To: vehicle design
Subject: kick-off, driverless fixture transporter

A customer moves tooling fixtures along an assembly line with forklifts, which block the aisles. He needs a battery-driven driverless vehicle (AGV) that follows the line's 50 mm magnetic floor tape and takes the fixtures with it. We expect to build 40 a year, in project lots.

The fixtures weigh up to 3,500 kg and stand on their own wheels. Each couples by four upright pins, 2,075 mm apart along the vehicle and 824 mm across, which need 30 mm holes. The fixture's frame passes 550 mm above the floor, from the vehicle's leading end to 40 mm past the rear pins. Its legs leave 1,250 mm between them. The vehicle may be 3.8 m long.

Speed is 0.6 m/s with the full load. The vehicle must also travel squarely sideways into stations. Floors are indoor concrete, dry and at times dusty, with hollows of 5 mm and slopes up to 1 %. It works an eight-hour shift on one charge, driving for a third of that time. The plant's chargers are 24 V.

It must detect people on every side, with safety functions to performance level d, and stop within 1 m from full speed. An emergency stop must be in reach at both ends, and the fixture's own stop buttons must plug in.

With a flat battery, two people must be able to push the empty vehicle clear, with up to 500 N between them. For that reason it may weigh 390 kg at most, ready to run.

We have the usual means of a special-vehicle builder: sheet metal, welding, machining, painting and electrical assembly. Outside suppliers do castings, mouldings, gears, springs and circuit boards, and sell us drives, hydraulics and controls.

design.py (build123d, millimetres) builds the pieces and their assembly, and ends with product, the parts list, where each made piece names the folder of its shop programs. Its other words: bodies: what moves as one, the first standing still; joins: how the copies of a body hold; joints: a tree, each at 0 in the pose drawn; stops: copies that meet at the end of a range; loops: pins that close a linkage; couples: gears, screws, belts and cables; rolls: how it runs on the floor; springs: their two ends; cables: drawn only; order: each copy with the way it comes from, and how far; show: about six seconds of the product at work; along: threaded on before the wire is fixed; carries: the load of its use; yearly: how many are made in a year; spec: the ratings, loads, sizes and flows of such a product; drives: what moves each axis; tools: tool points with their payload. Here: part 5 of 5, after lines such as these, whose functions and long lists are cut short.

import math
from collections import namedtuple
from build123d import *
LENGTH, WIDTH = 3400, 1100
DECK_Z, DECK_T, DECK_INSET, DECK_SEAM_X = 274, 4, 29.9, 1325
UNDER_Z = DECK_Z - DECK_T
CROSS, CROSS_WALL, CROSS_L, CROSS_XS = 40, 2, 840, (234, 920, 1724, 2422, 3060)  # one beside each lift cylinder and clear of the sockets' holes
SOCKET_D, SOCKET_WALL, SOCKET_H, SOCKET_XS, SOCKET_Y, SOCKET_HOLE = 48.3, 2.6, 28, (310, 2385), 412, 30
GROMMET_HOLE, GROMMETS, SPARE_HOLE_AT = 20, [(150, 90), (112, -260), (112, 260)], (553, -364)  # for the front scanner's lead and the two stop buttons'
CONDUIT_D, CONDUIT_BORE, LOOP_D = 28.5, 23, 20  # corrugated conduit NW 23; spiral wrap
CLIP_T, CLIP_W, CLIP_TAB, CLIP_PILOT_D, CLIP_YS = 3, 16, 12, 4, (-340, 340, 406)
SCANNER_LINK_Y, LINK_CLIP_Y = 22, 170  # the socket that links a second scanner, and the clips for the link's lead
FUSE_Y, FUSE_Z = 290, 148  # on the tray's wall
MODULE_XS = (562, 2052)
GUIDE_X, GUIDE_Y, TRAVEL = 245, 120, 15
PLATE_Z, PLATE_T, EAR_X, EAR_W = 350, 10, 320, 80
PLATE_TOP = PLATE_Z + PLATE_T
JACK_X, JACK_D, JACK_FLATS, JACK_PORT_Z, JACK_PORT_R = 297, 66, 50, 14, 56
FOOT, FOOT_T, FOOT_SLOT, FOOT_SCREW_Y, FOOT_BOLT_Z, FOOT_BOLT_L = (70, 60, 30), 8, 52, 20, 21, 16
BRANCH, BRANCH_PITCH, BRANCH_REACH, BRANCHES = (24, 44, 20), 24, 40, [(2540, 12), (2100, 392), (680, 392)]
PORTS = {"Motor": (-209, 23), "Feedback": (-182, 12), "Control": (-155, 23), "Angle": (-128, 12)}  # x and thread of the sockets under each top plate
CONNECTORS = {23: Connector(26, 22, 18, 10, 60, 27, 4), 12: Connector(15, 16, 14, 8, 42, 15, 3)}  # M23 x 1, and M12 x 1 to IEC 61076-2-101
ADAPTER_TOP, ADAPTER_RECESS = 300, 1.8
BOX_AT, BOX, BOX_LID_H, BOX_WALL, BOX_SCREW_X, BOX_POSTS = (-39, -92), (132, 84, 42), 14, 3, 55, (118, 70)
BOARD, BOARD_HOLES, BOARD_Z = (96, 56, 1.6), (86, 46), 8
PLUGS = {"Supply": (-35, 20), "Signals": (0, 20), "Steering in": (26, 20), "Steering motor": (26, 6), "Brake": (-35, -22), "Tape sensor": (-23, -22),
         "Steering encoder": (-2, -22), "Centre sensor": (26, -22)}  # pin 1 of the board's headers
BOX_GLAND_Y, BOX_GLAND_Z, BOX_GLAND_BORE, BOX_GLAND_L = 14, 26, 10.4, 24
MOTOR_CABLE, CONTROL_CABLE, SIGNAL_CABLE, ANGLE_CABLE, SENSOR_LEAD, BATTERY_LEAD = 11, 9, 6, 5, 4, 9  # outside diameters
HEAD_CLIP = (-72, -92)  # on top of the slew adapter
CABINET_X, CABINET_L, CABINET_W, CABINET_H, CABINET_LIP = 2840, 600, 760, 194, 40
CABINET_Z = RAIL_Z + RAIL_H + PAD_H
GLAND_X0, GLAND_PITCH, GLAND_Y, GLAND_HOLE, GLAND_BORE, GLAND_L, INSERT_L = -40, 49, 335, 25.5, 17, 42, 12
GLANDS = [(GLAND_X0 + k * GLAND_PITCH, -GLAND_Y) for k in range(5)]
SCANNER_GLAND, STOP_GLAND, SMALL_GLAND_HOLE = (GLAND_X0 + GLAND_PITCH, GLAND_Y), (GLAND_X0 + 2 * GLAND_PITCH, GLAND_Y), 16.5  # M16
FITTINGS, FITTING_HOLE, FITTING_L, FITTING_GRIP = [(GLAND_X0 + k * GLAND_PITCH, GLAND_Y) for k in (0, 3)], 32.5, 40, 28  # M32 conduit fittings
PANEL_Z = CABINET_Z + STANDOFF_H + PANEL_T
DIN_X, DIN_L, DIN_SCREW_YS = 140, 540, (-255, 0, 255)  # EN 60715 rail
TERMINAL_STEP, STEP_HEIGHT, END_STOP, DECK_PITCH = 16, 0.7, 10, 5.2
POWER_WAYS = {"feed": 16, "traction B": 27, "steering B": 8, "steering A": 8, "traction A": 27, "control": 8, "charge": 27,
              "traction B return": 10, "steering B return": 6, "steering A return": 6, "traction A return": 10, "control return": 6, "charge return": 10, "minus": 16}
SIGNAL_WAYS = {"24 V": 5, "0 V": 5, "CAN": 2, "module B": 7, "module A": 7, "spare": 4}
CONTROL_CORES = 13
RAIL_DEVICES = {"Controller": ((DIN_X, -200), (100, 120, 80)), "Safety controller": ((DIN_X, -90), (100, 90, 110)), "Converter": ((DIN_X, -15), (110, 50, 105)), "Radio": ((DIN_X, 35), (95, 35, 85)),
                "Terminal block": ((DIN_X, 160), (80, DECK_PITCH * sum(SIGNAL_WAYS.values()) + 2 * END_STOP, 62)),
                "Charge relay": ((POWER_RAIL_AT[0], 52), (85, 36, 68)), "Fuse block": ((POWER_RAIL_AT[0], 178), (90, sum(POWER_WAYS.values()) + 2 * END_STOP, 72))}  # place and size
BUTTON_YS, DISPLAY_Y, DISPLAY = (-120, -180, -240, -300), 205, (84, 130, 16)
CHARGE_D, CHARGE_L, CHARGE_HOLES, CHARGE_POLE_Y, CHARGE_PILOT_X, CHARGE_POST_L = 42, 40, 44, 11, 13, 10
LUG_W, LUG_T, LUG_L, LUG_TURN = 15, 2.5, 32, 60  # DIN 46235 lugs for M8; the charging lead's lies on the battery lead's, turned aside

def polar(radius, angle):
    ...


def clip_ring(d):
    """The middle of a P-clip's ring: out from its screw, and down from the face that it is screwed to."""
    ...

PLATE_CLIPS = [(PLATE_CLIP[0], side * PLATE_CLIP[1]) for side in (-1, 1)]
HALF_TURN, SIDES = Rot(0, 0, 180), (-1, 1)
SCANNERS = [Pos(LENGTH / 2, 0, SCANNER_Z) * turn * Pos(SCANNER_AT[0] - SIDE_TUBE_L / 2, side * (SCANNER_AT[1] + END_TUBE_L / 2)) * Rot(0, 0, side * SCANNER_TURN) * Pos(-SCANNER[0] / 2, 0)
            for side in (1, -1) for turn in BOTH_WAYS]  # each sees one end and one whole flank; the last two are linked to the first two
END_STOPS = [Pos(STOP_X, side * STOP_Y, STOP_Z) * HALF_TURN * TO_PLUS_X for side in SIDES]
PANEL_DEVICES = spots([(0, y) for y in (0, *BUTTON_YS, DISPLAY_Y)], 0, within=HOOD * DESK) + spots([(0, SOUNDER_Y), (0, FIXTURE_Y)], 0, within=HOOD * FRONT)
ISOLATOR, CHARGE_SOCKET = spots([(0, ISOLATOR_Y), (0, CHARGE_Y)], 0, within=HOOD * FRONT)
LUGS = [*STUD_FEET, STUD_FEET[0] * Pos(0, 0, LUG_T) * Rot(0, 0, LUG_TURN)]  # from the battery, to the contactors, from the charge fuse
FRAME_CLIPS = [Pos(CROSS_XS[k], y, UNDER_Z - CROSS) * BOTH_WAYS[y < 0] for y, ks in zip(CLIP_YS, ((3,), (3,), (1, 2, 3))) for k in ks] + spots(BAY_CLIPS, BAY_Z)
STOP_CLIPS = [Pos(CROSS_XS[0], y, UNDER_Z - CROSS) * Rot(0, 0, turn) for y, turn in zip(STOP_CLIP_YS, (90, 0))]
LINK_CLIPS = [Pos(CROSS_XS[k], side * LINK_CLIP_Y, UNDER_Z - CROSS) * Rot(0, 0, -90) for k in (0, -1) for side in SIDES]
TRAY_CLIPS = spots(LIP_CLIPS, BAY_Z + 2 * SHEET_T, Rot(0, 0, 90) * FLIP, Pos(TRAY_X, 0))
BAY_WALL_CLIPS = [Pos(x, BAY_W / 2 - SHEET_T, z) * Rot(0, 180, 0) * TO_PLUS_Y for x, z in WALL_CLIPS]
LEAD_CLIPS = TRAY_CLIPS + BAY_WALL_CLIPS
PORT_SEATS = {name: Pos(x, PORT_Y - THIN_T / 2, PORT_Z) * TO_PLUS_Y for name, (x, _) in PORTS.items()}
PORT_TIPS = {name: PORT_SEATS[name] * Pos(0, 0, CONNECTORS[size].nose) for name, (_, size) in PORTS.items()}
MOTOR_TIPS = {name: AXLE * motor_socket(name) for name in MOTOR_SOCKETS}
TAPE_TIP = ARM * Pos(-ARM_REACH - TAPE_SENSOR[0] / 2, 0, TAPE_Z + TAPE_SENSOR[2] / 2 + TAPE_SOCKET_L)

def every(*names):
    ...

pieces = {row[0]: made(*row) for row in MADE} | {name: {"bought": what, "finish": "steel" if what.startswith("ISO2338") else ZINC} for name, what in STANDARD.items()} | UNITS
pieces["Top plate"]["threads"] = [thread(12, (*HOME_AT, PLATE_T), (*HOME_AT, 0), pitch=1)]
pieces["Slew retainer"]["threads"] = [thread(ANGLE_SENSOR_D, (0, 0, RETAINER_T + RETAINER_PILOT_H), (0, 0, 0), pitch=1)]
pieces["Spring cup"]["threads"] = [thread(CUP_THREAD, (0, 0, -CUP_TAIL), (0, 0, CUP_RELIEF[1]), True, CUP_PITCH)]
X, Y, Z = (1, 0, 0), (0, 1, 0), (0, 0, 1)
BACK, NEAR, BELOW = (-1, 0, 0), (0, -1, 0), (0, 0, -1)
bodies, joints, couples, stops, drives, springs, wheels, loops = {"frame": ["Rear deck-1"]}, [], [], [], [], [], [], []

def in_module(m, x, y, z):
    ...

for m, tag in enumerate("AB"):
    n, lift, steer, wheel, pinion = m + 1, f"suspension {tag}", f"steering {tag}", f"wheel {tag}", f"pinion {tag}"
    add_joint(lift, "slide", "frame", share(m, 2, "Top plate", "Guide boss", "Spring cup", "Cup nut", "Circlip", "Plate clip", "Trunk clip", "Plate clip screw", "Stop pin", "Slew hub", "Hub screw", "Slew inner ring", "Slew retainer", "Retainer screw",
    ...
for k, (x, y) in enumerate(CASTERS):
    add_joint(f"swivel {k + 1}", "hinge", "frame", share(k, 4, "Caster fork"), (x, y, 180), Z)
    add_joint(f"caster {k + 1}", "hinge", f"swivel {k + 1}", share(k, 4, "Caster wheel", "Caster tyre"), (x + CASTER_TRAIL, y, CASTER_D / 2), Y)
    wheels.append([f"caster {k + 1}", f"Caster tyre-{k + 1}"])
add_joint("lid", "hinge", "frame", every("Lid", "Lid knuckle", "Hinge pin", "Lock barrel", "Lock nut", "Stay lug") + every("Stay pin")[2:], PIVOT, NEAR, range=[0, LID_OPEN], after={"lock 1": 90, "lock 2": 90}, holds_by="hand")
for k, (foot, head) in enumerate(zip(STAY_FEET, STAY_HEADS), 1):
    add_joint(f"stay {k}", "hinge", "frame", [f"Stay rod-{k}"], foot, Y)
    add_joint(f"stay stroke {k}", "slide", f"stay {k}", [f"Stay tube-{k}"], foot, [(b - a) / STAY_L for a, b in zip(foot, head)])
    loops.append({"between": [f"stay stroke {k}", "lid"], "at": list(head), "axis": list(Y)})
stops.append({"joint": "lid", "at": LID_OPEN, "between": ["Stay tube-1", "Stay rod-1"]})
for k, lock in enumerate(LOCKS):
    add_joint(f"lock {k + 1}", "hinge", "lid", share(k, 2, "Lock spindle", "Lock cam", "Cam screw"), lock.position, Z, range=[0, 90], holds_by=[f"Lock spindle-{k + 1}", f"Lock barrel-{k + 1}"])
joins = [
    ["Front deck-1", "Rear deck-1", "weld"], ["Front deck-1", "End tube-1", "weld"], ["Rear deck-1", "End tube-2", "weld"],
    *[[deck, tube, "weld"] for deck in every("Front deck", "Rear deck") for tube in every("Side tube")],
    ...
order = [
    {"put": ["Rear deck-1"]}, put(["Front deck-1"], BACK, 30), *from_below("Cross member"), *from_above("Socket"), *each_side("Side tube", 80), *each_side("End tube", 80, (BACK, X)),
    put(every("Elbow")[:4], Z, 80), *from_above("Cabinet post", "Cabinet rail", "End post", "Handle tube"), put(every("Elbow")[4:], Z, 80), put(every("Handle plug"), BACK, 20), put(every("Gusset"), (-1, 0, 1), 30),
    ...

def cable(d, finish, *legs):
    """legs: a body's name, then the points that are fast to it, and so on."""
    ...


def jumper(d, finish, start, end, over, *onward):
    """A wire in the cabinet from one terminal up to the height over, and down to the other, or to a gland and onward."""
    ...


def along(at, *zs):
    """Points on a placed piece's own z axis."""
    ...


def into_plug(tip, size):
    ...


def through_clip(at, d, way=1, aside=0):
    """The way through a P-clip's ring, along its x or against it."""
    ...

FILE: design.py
def module_cables(m):
    def at(*points):
        return [in_module(m, *point) for point in points]

    def leads(side, y, *plugs):
        """The cores of a cable in the junction box, from a gland's inner end in an arch down to their headers."""
        x0, foot, gland = BOX_AT[0] + side * (BOX[0] / 2 - 12), PLATE_TOP + BOARD_Z + 8, PLATE_TOP + BOX_GLAND_Z
        return [cable(2, GREY, plate, *at(*[(x0 + (BOX_AT[0] + px + 2.5 - x0) * s, BOX_AT[1] + y + (py - y) * s, z)
                                            for s, z in ((0, gland), (0.45, gland + 1), (0.8, gland - 3), (1, foot))])) for px, py in map(PLUGS.get, plugs)]

    def fan_out(name, dx, dz):
        """From its place in the trunk's mouth in an S of two arcs to its plug."""
        (x0, y0, z0), (x1, y1, z1) = (TRUNK_END[0] + dx, TRUNK_END[1], TRUNK_END[2] + dz), into_plug(PORT_TIPS[name], PORTS[name][1])[-1]
        turn = 2 * math.atan2(math.hypot(x1 - x0, z1 - z0), y0 - y1)
        half = [(math.sin(turn * k / 3) / math.sin(turn) / 2, (1 - math.cos(turn * k / 3)) / (1 - math.cos(turn)) / 2) for k in range(4)]
        return at(*[(x0 + (x1 - x0) * h, y0 + (y1 - y0) * s, z0 + (z1 - z0) * h) for s, h in half + [(1 - s, 1 - h) for s, h in half[-2::-1]]])

    def socket_back(name):
        back = CONNECTORS[PORTS[name][1]].back
        return along(PORT_SEATS[name], -back, -back - 5)

    plate, carrier = f"suspension {'AB'[m]}", f"steering {'AB'[m]}"
    return [
        *leads(-1, BOX_GLAND_Y, "Supply", "Signals", "Steering in"), *leads(-1, -BOX_GLAND_Y, "Brake", "Tape sensor"),
        *leads(1, BOX_GLAND_Y, "Steering motor", "Steering encoder"), *leads(1, -BOX_GLAND_Y, "Centre sensor"),
        *[cable(d, finish, plate, *fan_out(name, dx, dz)) for name, d, finish, dx, dz in (
            ("Motor", MOTOR_CABLE, SHEATH, -5.5, 0), ("Feedback", SIGNAL_CABLE, GREEN_SHEATH, 1, 7), ("Control", CONTROL_CABLE, GREEN_SHEATH, 5.5, 0), ("Angle", ANGLE_CABLE, SHEATH, 2, -8))],
        cable(CONTROL_CABLE, GREEN_SHEATH, plate, *at(socket_back("Control")[0], (-155, -51, 331), (-156, -62, 336), (-157, -72, 346), (-156, -77, 360), (-151, -78, 373), (-141, -78, 382), (-129, -78, 385.5), (-110, -78, 386), (-93, -78, 386))),
        cable(MOTOR_CABLE, SHEATH, plate, *at(*socket_back("Motor"), (-204, -72, 333), (-195, -97, 336), (LOOP_START[0] - 3, *LOOP_START[1:]))),
        cable(SIGNAL_CABLE, GREEN_SHEATH, plate, *at(*socket_back("Feedback"), (-183, -75, 334), (LOOP_START[0] + 6, *LOOP_START[1:]))),  # traction encoder and thermistor
        *[cable(SENSOR_LEAD, finish, plate, *at(*[(x, -106 + y, 386) for x in (-93, -112, -131)], (-152 + y, -111 + y, 385), (-172 + y, -132, 378), (-179 + y, -163, 361), (-180 + y, -192, 334), LOOP_JOIN))
          for finish, y in ((BLUE, -2.5), (GREY, 2.5))],  # brake and tape sensor, into the loop between the turns of its wrap
        # The loop is 750 long and leaves both clips toward the near side, which keeps its bends at three diameters or more from -90 to 90 degrees. Its middle lies free over the deck and is drawn as if it stayed there
        cable(LOOP_D, WRAP, plate, *at(LOOP_START, (LOOP_START[0], -145, 335), LOOP_JOIN), "frame", *at((-143, -314, 303), (-88, -360, 302), (-20, -357, 305), (40, -314, 305), (63, -244, 307), (30, -193, 309)),
              carrier, *at((-33, -175, 299), (-81, -145, 292), (LOOP_END[0], -112, LOOP_END[2]), LOOP_END)),
        cable(MOTOR_CABLE, SHEATH, carrier, *at(LOOP_END, (-94, -50, 290), (-106, 10, 286), (-136, 62, 268), (-164, 94, 232), (-158, 104, 194), *into_plug(MOTOR_TIPS["Motor"], 23))),
        cable(SENSOR_LEAD, BLUE, carrier, *at(LOOP_END, (-100, -50, 296), (-104, 20, 297), (-112, 105, 258), (-120, 146, 205), (-112, 155, 174), *into_plug(MOTOR_TIPS["Brake"], 12))),  # brake
        cable(SIGNAL_CABLE, GREEN_SHEATH, carrier, *at(LOOP_END, (-92, -50, 281), (-96, 25, 274), (-102, 118, 240), (-104, 166, 195), (-92, 177, 164), *into_plug(MOTOR_TIPS["Feedback"], 12))),  # encoder and thermistor
        cable(SENSOR_LEAD, GREY, carrier, *at(LOOP_END, (-106, -55, 282), (-140, -22, 270), (-174, -3, 230), (-179, 0, 160), *into_plug(TAPE_TIP, 12))),  # tape sensor
        cable(SIGNAL_CABLE, RED, plate, *at((15, -78, 386), (55, -78, 386), (84, -68, 378), (86, -40, 374), (62, -28, 384), (42, -22, 412), (35, 1, 420))),  # steering motor and its encoder
        cable(ANGLE_CABLE, SHEATH, plate, *at((0, 0, 328), (0, 0, 344), (-3, -1, 355), (-10, -2, 362), (-23, -4, 365), (-70, -12, 364), (-104, -24, 364), (-123, -44, 364), (-128, -60, 359), (-128, -66, 346), (-128, -61, 335),
                                              (-128, -50, 330.5), socket_back("Angle")[0])),  # angle sensor
        cable(SENSOR_LEAD, SHEATH, plate, *at((-29, 72, 444), (-12, 62, 452), (-12, 34, 452), (-22, 0, 430), (-22, -14, 394), (-8, -28, 372), (30, -42, 370), (74, -72, 371), (82, -95, 379), (66, -106, 386),
                                              (48, -106, 386), (15, -106, 386))),  # centre sensor
    ]


SHEATH, RED, BLUE, GREEN_SHEATH, GREY, WRAP, HOSE = "black rubber", "#8a2a24 plastic", "#24488c plastic", "#4d8a2e plastic", "#9a9d9c plastic", "#8fa39a plastic", "#2a221c plastic"
LOOP_START, TRUNK_END = ((x - clip_ring(d)[0], y, PLATE_Z - clip_ring(d)[1]) for (x, y), d in zip(PLATE_CLIPS, (LOOP_D, CONDUIT_D)))
LOOP_JOIN, LOOP_END = (-177, -228, 316), (HEAD_CLIP[0] - clip_ring(LOOP_D)[0], HEAD_CLIP[1], ADAPTER_TOP + CLIP_T - clip_ring(LOOP_D)[1])
FUSE_IN, FUSE_OUT, SWITCHED, FEED = (1264, FUSE_Y, FUSE_Z + 31), (1264, FUSE_Y, FUSE_Z - 31), (2847, -30, 740), (2847, -130, 740)
ENTRY_Z, RUN_Z = 665, UNDER_Z - CROSS - clip_ring(CONDUIT_D)[1]
TRUNK_B_MOUTH = [(2802, -346, 530), (2800, -347, 510)]


def terminal(name, dy=0, side=-1, deck=0):
    """A terminal of a device on a rail: on the step at one of its ends, or on the upper deck."""
    (x, y), (length, _, height) = RAIL_DEVICES[name]
    return CABINET_X + x + side * (length / 2 - TERMINAL_STEP * (0.5 + deck)), y + dy, PANEL_Z + height * (1 if deck else STEP_HEIGHT)


def way_start(ways, name):
    return sum(list(ways.values())[:list(ways).index(name)]) - sum(ways.values()) / 2


def power(way, side=-1):
    return terminal("Fuse block", way_start(POWER_WAYS, way) + POWER_WAYS[way] / 2, side)


def signal(group, way, side=-1):
    return terminal("Terminal block", DECK_PITCH * (way_start(SIGNAL_WAYS, group) + way // 2 + 0.5), side, way % 2)


def breakout(group):
    """Where a control cable's sheath ends, above its terminals."""
    x, y, z = signal(group, CONTROL_CORES // 2)
    return x + TERMINAL_STEP / 2, y, z + 52


def control_cores(group):
    start = breakout(group)
    return [cable(2, GREY, "frame", start, ((start[0] + 3 * x) / 4, (start[1] + 3 * y) / 4, (start[2] + z) / 2), (x, y, z)) for x, y, z in (signal(group, way) for way in range(CONTROL_CORES))]


def safety(dy, side=-1):
    return terminal("Safety controller", dy, side)


def down_gland(at, aside=0):
    """The way out of the cabinet through one of its glands."""
    return [(CABINET_X + at[0] + aside, at[1], z) for z in (ENTRY_Z, CABINET_Z, CABINET_Z - GLAND_L / 2, CABINET_Z - GLAND_L - 3)]

def down_fitting(k, aside=0):
    """The way down to a conduit's end in its fitting, then the conduit's own way out of it."""
    return [(CABINET_X + FITTINGS[k][0] + aside, FITTINGS[k][1], z) for z in (ENTRY_Z, CABINET_Z - FITTING_L + FITTING_GRIP, CABINET_Z - FITTING_L, CABINET_Z - FITTING_L - 30)]


def clipped(row, *xs):
    """Points on the line of one row of clips under the deck."""
    return [(x, CLIP_YS[row] + math.copysign(clip_ring(CONDUIT_D)[0], CLIP_YS[row]), RUN_Z) for x in xs]


def tied_to(points, aside=0):
    """The way of a thin cable that is tied along a conduit's far side; aside: how far it lies from the middle of that side."""
    leans = [math.atan2(b[2] - a[2], b[0] - a[0]) for a, b in zip(points[:1] + points[:-1], points[1:] + points[-1:])]
    return [(x - aside * math.sin(lean), y + clip_ring(CONDUIT_D)[1] + SIGNAL_CABLE / 2, z + aside * math.cos(lean)) for (x, y, z), lean in zip(points, leans)]


def to_console(d, finish, start, y, end, x=3178, floor=15, most=45):
    """Through the slot at y, down at x in a bight of slack, so deep at most and so high over the floor, and up along the points of end to a device in the cover."""
    x1, y1, _ = end[0]
    deep = min(math.hypot(x1 - x, y1 - y) / 2, most)
    bight = [(x + (x1 - x) * (1 - c) / 2, y + (y1 - y) * (1 - c) / 2, CABINET_Z + floor + deep - deep * s) for c, s in (polar(1, a) for a in range(0, 180, 30))]
    return cable(d, finish, "frame", *start, (3085, y, 768), (3135, y, 750), (x - 12, y, 728), *bight, *end)


def rising(start, y, over=795):
    """Up from a terminal toward the slot at y; from the power rail, across the devices on the other one."""
    x0, y0, z0 = start
    across = [(x0 + 55, (y0 + y) / 2, over - 6), (3010, y + (y0 - y) / 8, over)] if x0 < CABINET_X + DIN_X else []
    return start, (x0 + 12, (7 * y0 + y) / 8, z0 + 48), *across


def under_desk(y):
    return [(3178, y, 700), (3178, y, 750), (3183, y, 774)]


def behind(at, r):
    """A quarter turn from below into a terminal behind the console's back face."""
    x, y, z = at.position
    return [(x - r, y, z - r), (x - 0.3 * r, y, z - 0.3 * r), (x, y, z)]


def into_lug(at, *outs):
    return [tuple((at * Pos(LUG_L + out, 0, BATTERY_LEAD / 2)).position) for out in (*outs, 0)]


def charge_post(x, y):
    return CHARGE_SOCKET * Pos(x, y, -CHARGE_L - CHARGE_POST_L)


def stop_lead(k, *onward):
    """From the safety controller along trunk A, and from the first cross member onward to a button at the low end."""
    side, aside = SIDES[k], SIDES[k] * (SENSOR_LEAD + 1) / 2
    gland, (x, y, z) = down_gland(STOP_GLAND, aside), END_STOPS[k].position
    return jumper(SENSOR_LEAD, SHEATH, safety(24 + 8 * k), gland[0], 804 + 6 * k, *gland[1:], (2893 + aside, 347, 545), (2884 + aside, 364, 490), *tied_to(TRUNK_A[1:-3], 5.5 * side),
                  (500, 440, 203 - aside), (400, 388, 205 - aside), (310, 360, 218 - aside), *through_clip(STOP_CLIPS[1], BATTERY_LEAD, -1, -0.8 * aside), *onward,
                  *[(GROMMETS[k + 1][0], y, up) for up in (252, 264, 284, z - 28)], (x + 70, y, z - 8), (x + 50, y, z), (x + 42, y, z))


def branch_end(k, port):
    """A hose's end at a Y-piece, and the next point out from it; port 0 is the inlet, -1 and 1 are the outlets."""
    return [(BRANCHES[k][0] + reach * (-1 if port else 1), BRANCHES[k][1] + port * BRANCH_PITCH / 2, DECK_Z + BRANCH[2] / 2) for reach in (BRANCH_REACH, BRANCH_REACH + 18)]


def jack_port(m, side):
    return [(MODULE_XS[m] + side * JACK_X, JACK_PORT_R + out, DECK_Z + FOOT_T + JACK_PORT_Z) for out in (25, 0)]


TRUNK_A = [(2818, 339, 499), (2858, 355, 441), (2865, 364, 386), (2836, 370, 335), (2773, 369, 303), (2706, 368, 272), (2660, 369, 234), (2595, 380, 214), (2510, 418, RUN_Z),
           *clipped(2, 2440, 2404, 2100, 1724, 1300, 920, 740, 600), (520, 428, 217), (458, 417, 238), (412, 399, 272)]
TRUNK_B = [(2800, -349, 485), (2810, -360, 438), (2840, -376, 390), (2888, -391, 344), (2933, -409, 309), (2972, -408, 272), (3004, -378, 238), (3012, -321, 215)]

# Rails. 24 V power: two 12 V 120 Ah blocks in series, 100 A fuse on the tray, 16 mm2 leads in rubber-lined clips and then in a conduit of their own, isolator, two contactors in series,
#   then the fuse block: 40 A to each traction drive (25 A, 50 A peak, 6 mm2), 10 A to each steering drive (5 A, 10 A peak, 1.5 mm2).
#   Charging, 30 A: socket, charge relay, 35 A fuse, the isolator's battery stud. The charger works the relay through the pilot contacts, so the open socket is dead.
#   24 V control, 5 A: the converter, behind 10 A (1.5 mm2), fed after the isolator and ahead of the contactors; through the terminal block it feeds controller, safety controller, radio, display,
#   scanners, each module's board and the logic of all four drives, which so keep their positions through a stop. 5 V, 0.1 A: the converter on each board, for the steering encoder.
# Each trunk holds a motor cable (11), a control cable (9), a screened feedback cable (6) and a screened angle cable (5): 20 across in a bore of 23, half full. All four end in keyed
#   plugs under the top plate. Each loop holds 11, 6, 4 and 4, 17 across, and has plugs at both ends; the two that pass a gland to the board have screw terminals.
#   Traction motor: its drive, by the motor cable. Its absolute encoder (RS-422) and thermistor: the feedback cable to the drive, which feeds them and commutates by them.
#   Brake, 0.8 A: the switch on the module's board, fed through a normally open auxiliary contact of each contactor, with a return core of its own; a Zener clamp lets it close in 30 ms.
#   Tape sensors: through the loop and the board to the controller's CAN. Either way of travel the leading module has its sensor ahead of its wheel; the trailing one is
#   steered by its wheel's offset, which the controller works out from sensor and steering angle. Steering motor and encoder: the steering drive, through the board's headers.
#   Centre sensor: through the board to a controller input. Angle sensor: two opposed 4-20 mA loops, each on its own pair of the angle cable, fed and read by the safety controller.
# Stop circuit: the safety controller has a pair of inputs each for the console's stop button, the two at the low end, the fixture's socket (bridged by its plug when no fixture is coupled),
#   each end's linked pair of scanners and the charging socket's plug switch, and one for the mirror contacts: 15 of 20. With a plug in the charging socket, live or not, it keeps torque and contactors off.
#   It picks the scanners' fields by wheel speed and by both modules' angles, and passes these on to the controller by CAN; if a sensor's two loops differ by 3 degrees or leave their range, it trips.
#   At a trip the drives ramp down; then it takes their torque off and drops the contactors, which puts the brakes on.
# Grip: each tread bears 1350 N, and its siped rubber holds 0.8 of that on a dry floor and 0.5 on a dusty one. The rated load asks 0.43 on the level and 0.57 up 1 %, rated torque 0.55, the brakes
#   (620 N a tread) 0.46. The drives are set to 125 Nm at most, 0.74, and the controller backs off a wheel that runs ahead of the other. Dusty or damp floors must be level.
# Beyond 30 degrees of steering the controller keeps to rated torque; that and the brakes tip with 430 Nm at most, and the casters stay down.
cables = [
    *module_cables(0), *module_cables(1),
    cable(CONDUIT_D, SHEATH, "frame", *down_fitting(0)[1:], *TRUNK_A, (382, 358, 312), (370, 295, 335), (368, 220, 335), "suspension A", in_module(0, TRUNK_END[0], 155, TRUNK_END[2]), in_module(0, *TRUNK_END)),
    cable(CONDUIT_D, SHEATH, "frame", TRUNK_B_MOUTH[1], *TRUNK_B, (2978, -262, 207), (2900, -234, RUN_Z), (2770, -254, RUN_Z), (2630, -300, RUN_Z), (2520, -350, RUN_Z), *clipped(0, 2440, 2404),
          (2335, -379, 218), (2277, -404, 239), (2230, -399, 274), (2202, -357, 315), (2217, -277, 342), (2241, -210, 336), "suspension B", in_module(1, TRUNK_END[0], 155, TRUNK_END[2]), in_module(1, *TRUNK_END)),
    cable(CONDUIT_D, SHEATH, "frame", *down_fitting(1)[1:], (2956, 335, 470), (2946, 335, 400), (2898, 336, 352), (2835, 337, 331), (2768, 338, 314), (2706, 338, 272), (2660, 338, 234), (2595, 342, 214),
          (2510, 360, RUN_Z), *clipped(1, 2440, 2404), (2100, 378, 206), (1800, 398, 196), *[point for at in FRAME_CLIPS[:-3:-1] for point in through_clip(at, CONDUIT_D, -1)],
          (1480, 391, 194), (1440, 364, 192)),  # battery leads
    jumper(SIGNAL_CABLE, GREY, safety(16), down_gland(SCANNER_GLAND)[0], 796, *down_gland(SCANNER_GLAND)[1:], (2852, 348, 545), (2862, 368, 495), *tied_to(TRUNK_A[1:]), (380, 396, 288), (335, 366, 281), (265, 338, 279),
           (200, 245, 279), (168, 150, 296), (152, 104, 298), (150, 90, 280), (150, 91, 260), (150, 120, 238), (150, 250, 236), (162, 340, 232), (158, 388, 222),
           *[(SCANNERS[0] * Pos(-out, 0)).position for out in (28, 14)]),  # front scanner
    jumper(SIGNAL_CABLE, SHEATH, safety(-32), down_gland(GLANDS[3])[0], 800, *down_gland(GLANDS[3])[1:], (2940, -335, 553), (2861, -329, 535), (2812, -328, 495), *tied_to(TRUNK_B[1:5]), (2985, -386, 292),
           (3004, -402, 262), (3030, -405, 226), (3090, -392, 220), (3170, -376, 220), (3225, -384, 220), *[(SCANNERS[1] * Pos(-out, 0)).position for out in (28, 14)]),  # rear scanner
    cable(SIGNAL_CABLE, SHEATH, "frame", *[(SCANNERS[0] * Pos(-out, SCANNER_LINK_Y)).position for out in (14, 28)], (146, 366, 209), (175, 316, 205), (215, 256, 207), (242, 212, 216),
          *through_clip(LINK_CLIPS[1], BATTERY_LEAD), *through_clip(LINK_CLIPS[0], BATTERY_LEAD), (243, -215, 221), (215, -290, 220), (175, -372, 220),
          *[(SCANNERS[2] * Pos(-out, 0)).position for out in (28, 14)]),  # link between the front scanners, under the other leads
    cable(SIGNAL_CABLE, SHEATH, "frame", *[(SCANNERS[1] * Pos(-out, SCANNER_LINK_Y)).position for out in (14, 28)], (3235, -355, 220), (3160, -285, 220), (3096, -220, 221),
          *through_clip(LINK_CLIPS[2], BATTERY_LEAD, -1), *through_clip(LINK_CLIPS[3], BATTERY_LEAD, -1), (3096, 220, 221), (3165, 298, 220),
          *[(SCANNERS[3] * Pos(-out, 0)).position for out in (28, 14)]),  # link between the rear scanners
    stop_lead(0, (196, 338, 224), (190, 280, 223), (212, 120, 222), *through_clip(STOP_CLIPS[0], BATTERY_LEAD, -1), (208, -150, 220), (175, -190, 220), (133, -237, 220), (118, -253, 230)),
    stop_lead(1, (186, 342, 219), (160, 313, 219), (133, 284, 220), (118, 267, 230)),
    cable(BATTERY_LEAD, SHEATH, "frame", (1143, -31, 399), (1135, -30, 426), (1130, 0, 445), (1135, 30, 426), (1143, 31, 399)),  # battery link
    cable(BATTERY_LEAD, SHEATH, "frame", (1147, 340, 394), (1151, 353, 391), (1159, 365, 380), (1171, 371, 361), (1194, 371, 320), (1230, 368, 278), (1268, 368, 261), *through_clip(LEAD_CLIPS[-1], LOOP_D, -1, -BATTERY_LEAD / 2),
          (1329, 359, 252), (1343, 336, 233), (1338, 310, 207), (1313, 295, 186), (1285, FUSE_Y, 180), FUSE_IN),  # battery plus
    cable(BATTERY_LEAD, SHEATH, "frame", FUSE_OUT, (1300, 292, 120), (1358, 308, 152), (1410, 336, 181), (1443, 360, 188)),  # fuse to conduit
    cable(BATTERY_LEAD, BLUE, "frame", (1143, -321, 399), (1131, -328, 417), (1094, -347, 418), (1050, -366, 372), (1004, -366, 315), (989, -335, 256), (988.5, -282, 228),
          *[point for at in TRAY_CLIPS for point in through_clip(at, BATTERY_LEAD)], (989, 288, 229), (998, 340, 243), (1030, 371, 254), *through_clip(BAY_WALL_CLIPS[0], BATTERY_LEAD, -1),
          *through_clip(LEAD_CLIPS[-1], LOOP_D, -1, BATTERY_LEAD / 2), (1335, 370, 256), (1360, 352, 243), (1384, 343, 218), (1412, 350, 200), (1438, 367, 196)),  # battery minus to conduit
    jumper(BATTERY_LEAD, BLUE, power("minus", 1), down_fitting(1, -4.5)[0], 745, down_fitting(1, -4.5)[1]),
    to_console(BATTERY_LEAD, SHEATH, [*down_fitting(1, 4.5)[1::-1], (2955, 324, 715), (2975, 265, 776), (3025, 140, 800)], 72, into_lug(LUGS[0]), floor=8, most=50),  # to the isolator
    to_console(BATTERY_LEAD, RED, [SWITCHED, (2857, -26, 777), (2905, -6, 802), (3010, 42, 806)], 56, into_lug(LUGS[1]), floor=19, most=42),  # and back from it
    jumper(9, RED, (2813, -30, 740), (2813, -130, 740), 790), jumper(9, RED, FEED, power("feed", 1), 815), jumper(4, RED, SWITCHED, power("control", 1), 778),  # contactors, power and control feeds
    *[jumper(d, finish, power(way + pole), (x, y + dy, z), over + rise) for pole, finish, dy, rise in (("", RED, 0, 0), (" return", BLUE, 12, 14))
      for d, way, (x, y, z), over in ((6, "traction A", (2731, 180, 674), 735), (6, "traction B", (2731, -205, 674), 790), (3, "steering A", (2721, 40, 669), 745), (3, "steering B", (2721, -62, 669), 760))],
    *[jumper(d, finish, start, down_fitting(0)[0], over, down_fitting(0)[1]) for d, finish, start, over in (
        (MOTOR_CABLE, SHEATH, (2731, 225, 674), 750), (CONTROL_CABLE, GREEN_SHEATH, breakout("module A"), 790), (SIGNAL_CABLE, GREEN_SHEATH, (2731, 240, 674), 730), (ANGLE_CABLE, SHEATH, safety(40), 818))],  # into trunk A
    jumper(MOTOR_CABLE, SHEATH, (2731, -225, 674), down_gland(GLANDS[0])[0], 750, *down_gland(GLANDS[0])[1:], *TRUNK_B_MOUTH),  # into trunk B
    jumper(CONTROL_CABLE, GREEN_SHEATH, breakout("module B"), down_gland(GLANDS[1])[0], 820, *down_gland(GLANDS[1])[1:], (2838, -337, 560), (2810, -343, 540), TRUNK_B_MOUTH[1]),
    jumper(SIGNAL_CABLE, GREEN_SHEATH, (2731, -240, 674), down_gland(GLANDS[2])[0], 770, *down_gland(GLANDS[2])[1:], (2886, -337, 562), (2827, -343, 548), *TRUNK_B_MOUTH),
    jumper(ANGLE_CABLE, SHEATH, safety(-40, 1), down_gland(GLANDS[4])[0], 800, *down_gland(GLANDS[4])[1:], (2992, -336, 572), (2974, -339, 560), (2900, -346, 553), (2825, -351, 552), *TRUNK_B_MOUTH),
    *control_cores("module A"), *control_cores("module B"),
    *[jumper(5, SHEATH, end, signal(f"module {tag}", 0, 1), over) for tag, end, over in (("A", (2721, 80, 669), 785), ("B", (2721, -85, 669), 800))],  # steering power and encoders, to the control cables
    *[jumper(3, GREY, signal(f"module {tag}", 4, 1), terminal("Controller", dy, 1), 790) for tag, dy in (("A", 44), ("B", 52))],  # brake release and centre sensor
    *[jumper(3, GREY, signal(f"module {tag}", 8, 1), signal(group, 8 + k, 1), 730) for k, tag in enumerate("AB") for group in ("24 V", "0 V")],  # the boards' supply, and the brakes' returns
    *[jumper(3, GREY, signal(f"module {tag}", 6, 1), signal("CAN", k, 1), 722 + 12 * (1 - k)) for k, tag in enumerate("AB")], jumper(3, GREY, signal("CAN", 0), terminal("Controller", 52), 786),
    jumper(3, RED, power("control"), terminal("Converter", -16), 790), jumper(3, BLUE, power("control return", 1), terminal("Converter", -8), 782),
    jumper(3, RED, terminal("Converter", 8, 1), signal("24 V", 0, 1), 760), jumper(3, BLUE, terminal("Converter", 16, 1), signal("0 V", 0, 1), 772),
    *[jumper(3, GREY, signal("24 V", 2 * k), end, 750 + 15 * k) for k, end in enumerate((terminal("Radio"), safety(8), terminal("Controller", 40)))],  # their supplies
    jumper(3, GREY, safety(-40), terminal("Controller", 20), 765), jumper(3, GREY, terminal("Radio", -8), terminal("Controller", 30), 792),  # angles and state by CAN; orders from the radio
    *[jumper(3, GREY, safety(dy), (2852, y, 724), 790) for dy, y in ((0, -45), (-8, -145))],  # contactor coils and mirror contacts
    *[jumper(3, GREY, signal(f"module {tag}", 10, 1), (2842, y, 724), 796) for tag, y in (("A", -48), ("B", -148))],  # the brakes' feeds through the auxiliary contacts
    *[jumper(3, GREY, terminal("Controller", -20), (x, y, z), 785) for x, y, z in ((2731, -255, 674), (2731, 255, 674), (2721, -74, 669), (2721, 68, 669))],  # CAN and logic supply to the drives
    *[jumper(3, GREY, safety(dy), (2731, y, 674), 796) for dy, y in ((-24, -170), (-16, 165))],  # safe torque off, and wheel speed back
    cable(3, SHEATH, "frame", terminal("Radio", 0, 1), (3030, 18, 772), (3075, -150, 795), (3088, -330, 785), (3088, -370, 785)),  # antenna
    to_console(5, GREY, rising(safety(10, 1), -60), -60, under_desk(0), 3160),  # stop button
    *[to_console(3, GREY, rising(terminal("Controller", 30 - 10 * k, 1), -70), -70, under_desk(y), 3162) for k, y in enumerate(BUTTON_YS)],
    to_console(5, GREY, rising(signal("CAN", 2, 1), 86), 86, under_desk(DISPLAY_Y)),  # display
    to_console(3, GREY, rising(signal("24 V", 6, 1), 40), 40, behind(PANEL_DEVICES[6] * Pos(0, 0, -42), 15), 3166, 50),  # sounder
    to_console(5, GREY, rising(safety(40, 1), 30), 30, behind(PANEL_DEVICES[7] * Pos(0, 0, -42), 18), 3158),  # the fixture's stop buttons
    to_console(6, RED, rising(terminal("Charge relay", -10, 1), -32, 784), -32, behind(charge_post(0, -CHARGE_POLE_Y), 28), floor=36),  # charging socket, plus
    to_console(6, BLUE, rising(power("charge return", 1), -14, 790), -14, behind(charge_post(0, CHARGE_POLE_Y), 28), 3166, 34),  # and minus
    to_console(3, GREY, rising(terminal("Charge relay", 10, 1), 0, 780), 0, behind(charge_post(CHARGE_PILOT_X, 0), 14), 3192, 48),  # pilot contacts to the relay's coil
    to_console(4, GREY, rising(safety(30, 1), -45), -45, behind(charge_post(-CHARGE_PILOT_X, 0), 32), 3164, 36),  # plug switch
    jumper(6, RED, terminal("Charge relay", -10), power("charge"), 765),
    to_console(6, RED, rising(power("charge", 1), -82, 812), -82, [(3208, -146, 676), *into_lug(LUGS[2], 24, 8)], 3174, 10),  # charge fuse to the isolator's battery stud
    # The pump feeds all four cylinders through three Y-pieces; 8 bar lifts the wheels, and the relief valve keeps each cylinder under 1.7 kN.
    cable(11, HOSE, "frame", (2926, 135, 306), (2860, 140, 306), (2740, 85, 296), (2650, 24, 287), *branch_end(0, 0)[::-1]),
    cable(11, HOSE, "frame", *branch_end(0, -1), (2445, 19, 286), (2429, 70, 290), (2428, 127, 294), (2389, 154, 296), (2350, 128, 296), *jack_port(1, 1)),
    cable(11, HOSE, "frame", *branch_end(0, 1), (2451, 47, 285), (2448, 130, 286), (2422, 235, 290), (2372, 320, 292), (2300, 366, 294), (2210, 390, 287), *branch_end(1, 0)[::-1]),
    cable(11, HOSE, "frame", *branch_end(1, -1), (1900, 370, 285), (1800, 348, 288), (1758, 285, 294), (1755, 170, 296), *jack_port(1, -1)),
    cable(11, HOSE, "frame", *branch_end(1, 1), (1850, 395, 292), (1700, 365, 300), (1500, 305, 304), (1280, 398, 304), (1030, 420, 298), (900, 366, 302), (800, 362, 298), (765, 378, 299), *branch_end(2, 0)[:1]),
    cable(11, HOSE, "frame", *branch_end(2, -1), (589, 355, 285), (599, 303, 290), (700, 262, 305), (807, 235, 318), (850, 190, 310), (859, 130, 298), *jack_port(0, 1)),
    cable(11, HOSE, "frame", *branch_end(2, 1), (540, 372, 284), (450, 345, 282), (330, 345, 283), (274, 305, 291), (265, 190, 296), *jack_port(0, -1)),
]

DRAWBAR = 1150  # 3890 kg at a rolling resistance of 0.02 and 0.1 m/s2
product = {
    "name": "Fixture transport AGV",
    "yearly": 40,
    "pieces": pieces,
    "bodies": bodies,
    "joins": joins,
    "joints": joints,
    "stops": stops,
    "loops": loops,
    "couples": couples,
    "drives": drives,
    "springs": springs,
    "cables": cables,
    "rolls": {"along": list(X), "wheels": wheels},
    "tools": [{"on": "Rear deck-1", "at": [sum(SOCKET_XS) / 2, 0, DECK_Z], "payload_kg": 3500}],  # drawn along on its own wheels, not borne by the deck
    "carries": [{"on": every("Socket"), "newtons": DRAWBAR, "way": list(X)}],  # the fixture stands on its own wheels and is drawn by pins in the sockets
    "order": order,
    "show": [
        {"move": {"roll": -900}, "seconds": 1.5},
        {"move": {"steering A": 90, "steering B": 90}, "seconds": 2},
        {"move": {"steering A": 0, "steering B": 0}, "seconds": 2},
        {"move": {"roll": 0}, "seconds": 1.5},
        *[{"move": {name: rise for name in bodies if name.startswith("suspension")} | {name: 2 * rise for name in bodies if name.startswith("jack")}, "seconds": 0.5} for rise in (TRAVEL, 0)],
    ],
    "spec": {"size": [LENGTH, WIDTH, None], "grams": 390000, "volts": 24, "run_hours": 8,  # a shift with a third of it driving; 3.2 h without a stop
             "loads": [{"on": "Handle tube-1", "newtons": 500, "way": list(BACK)}, *[{"joint": f"{axis} {tag}", "newton_metres": torque} for tag in "AB" for axis, torque in (("steering", 49), ("wheel", 92))]]},
}
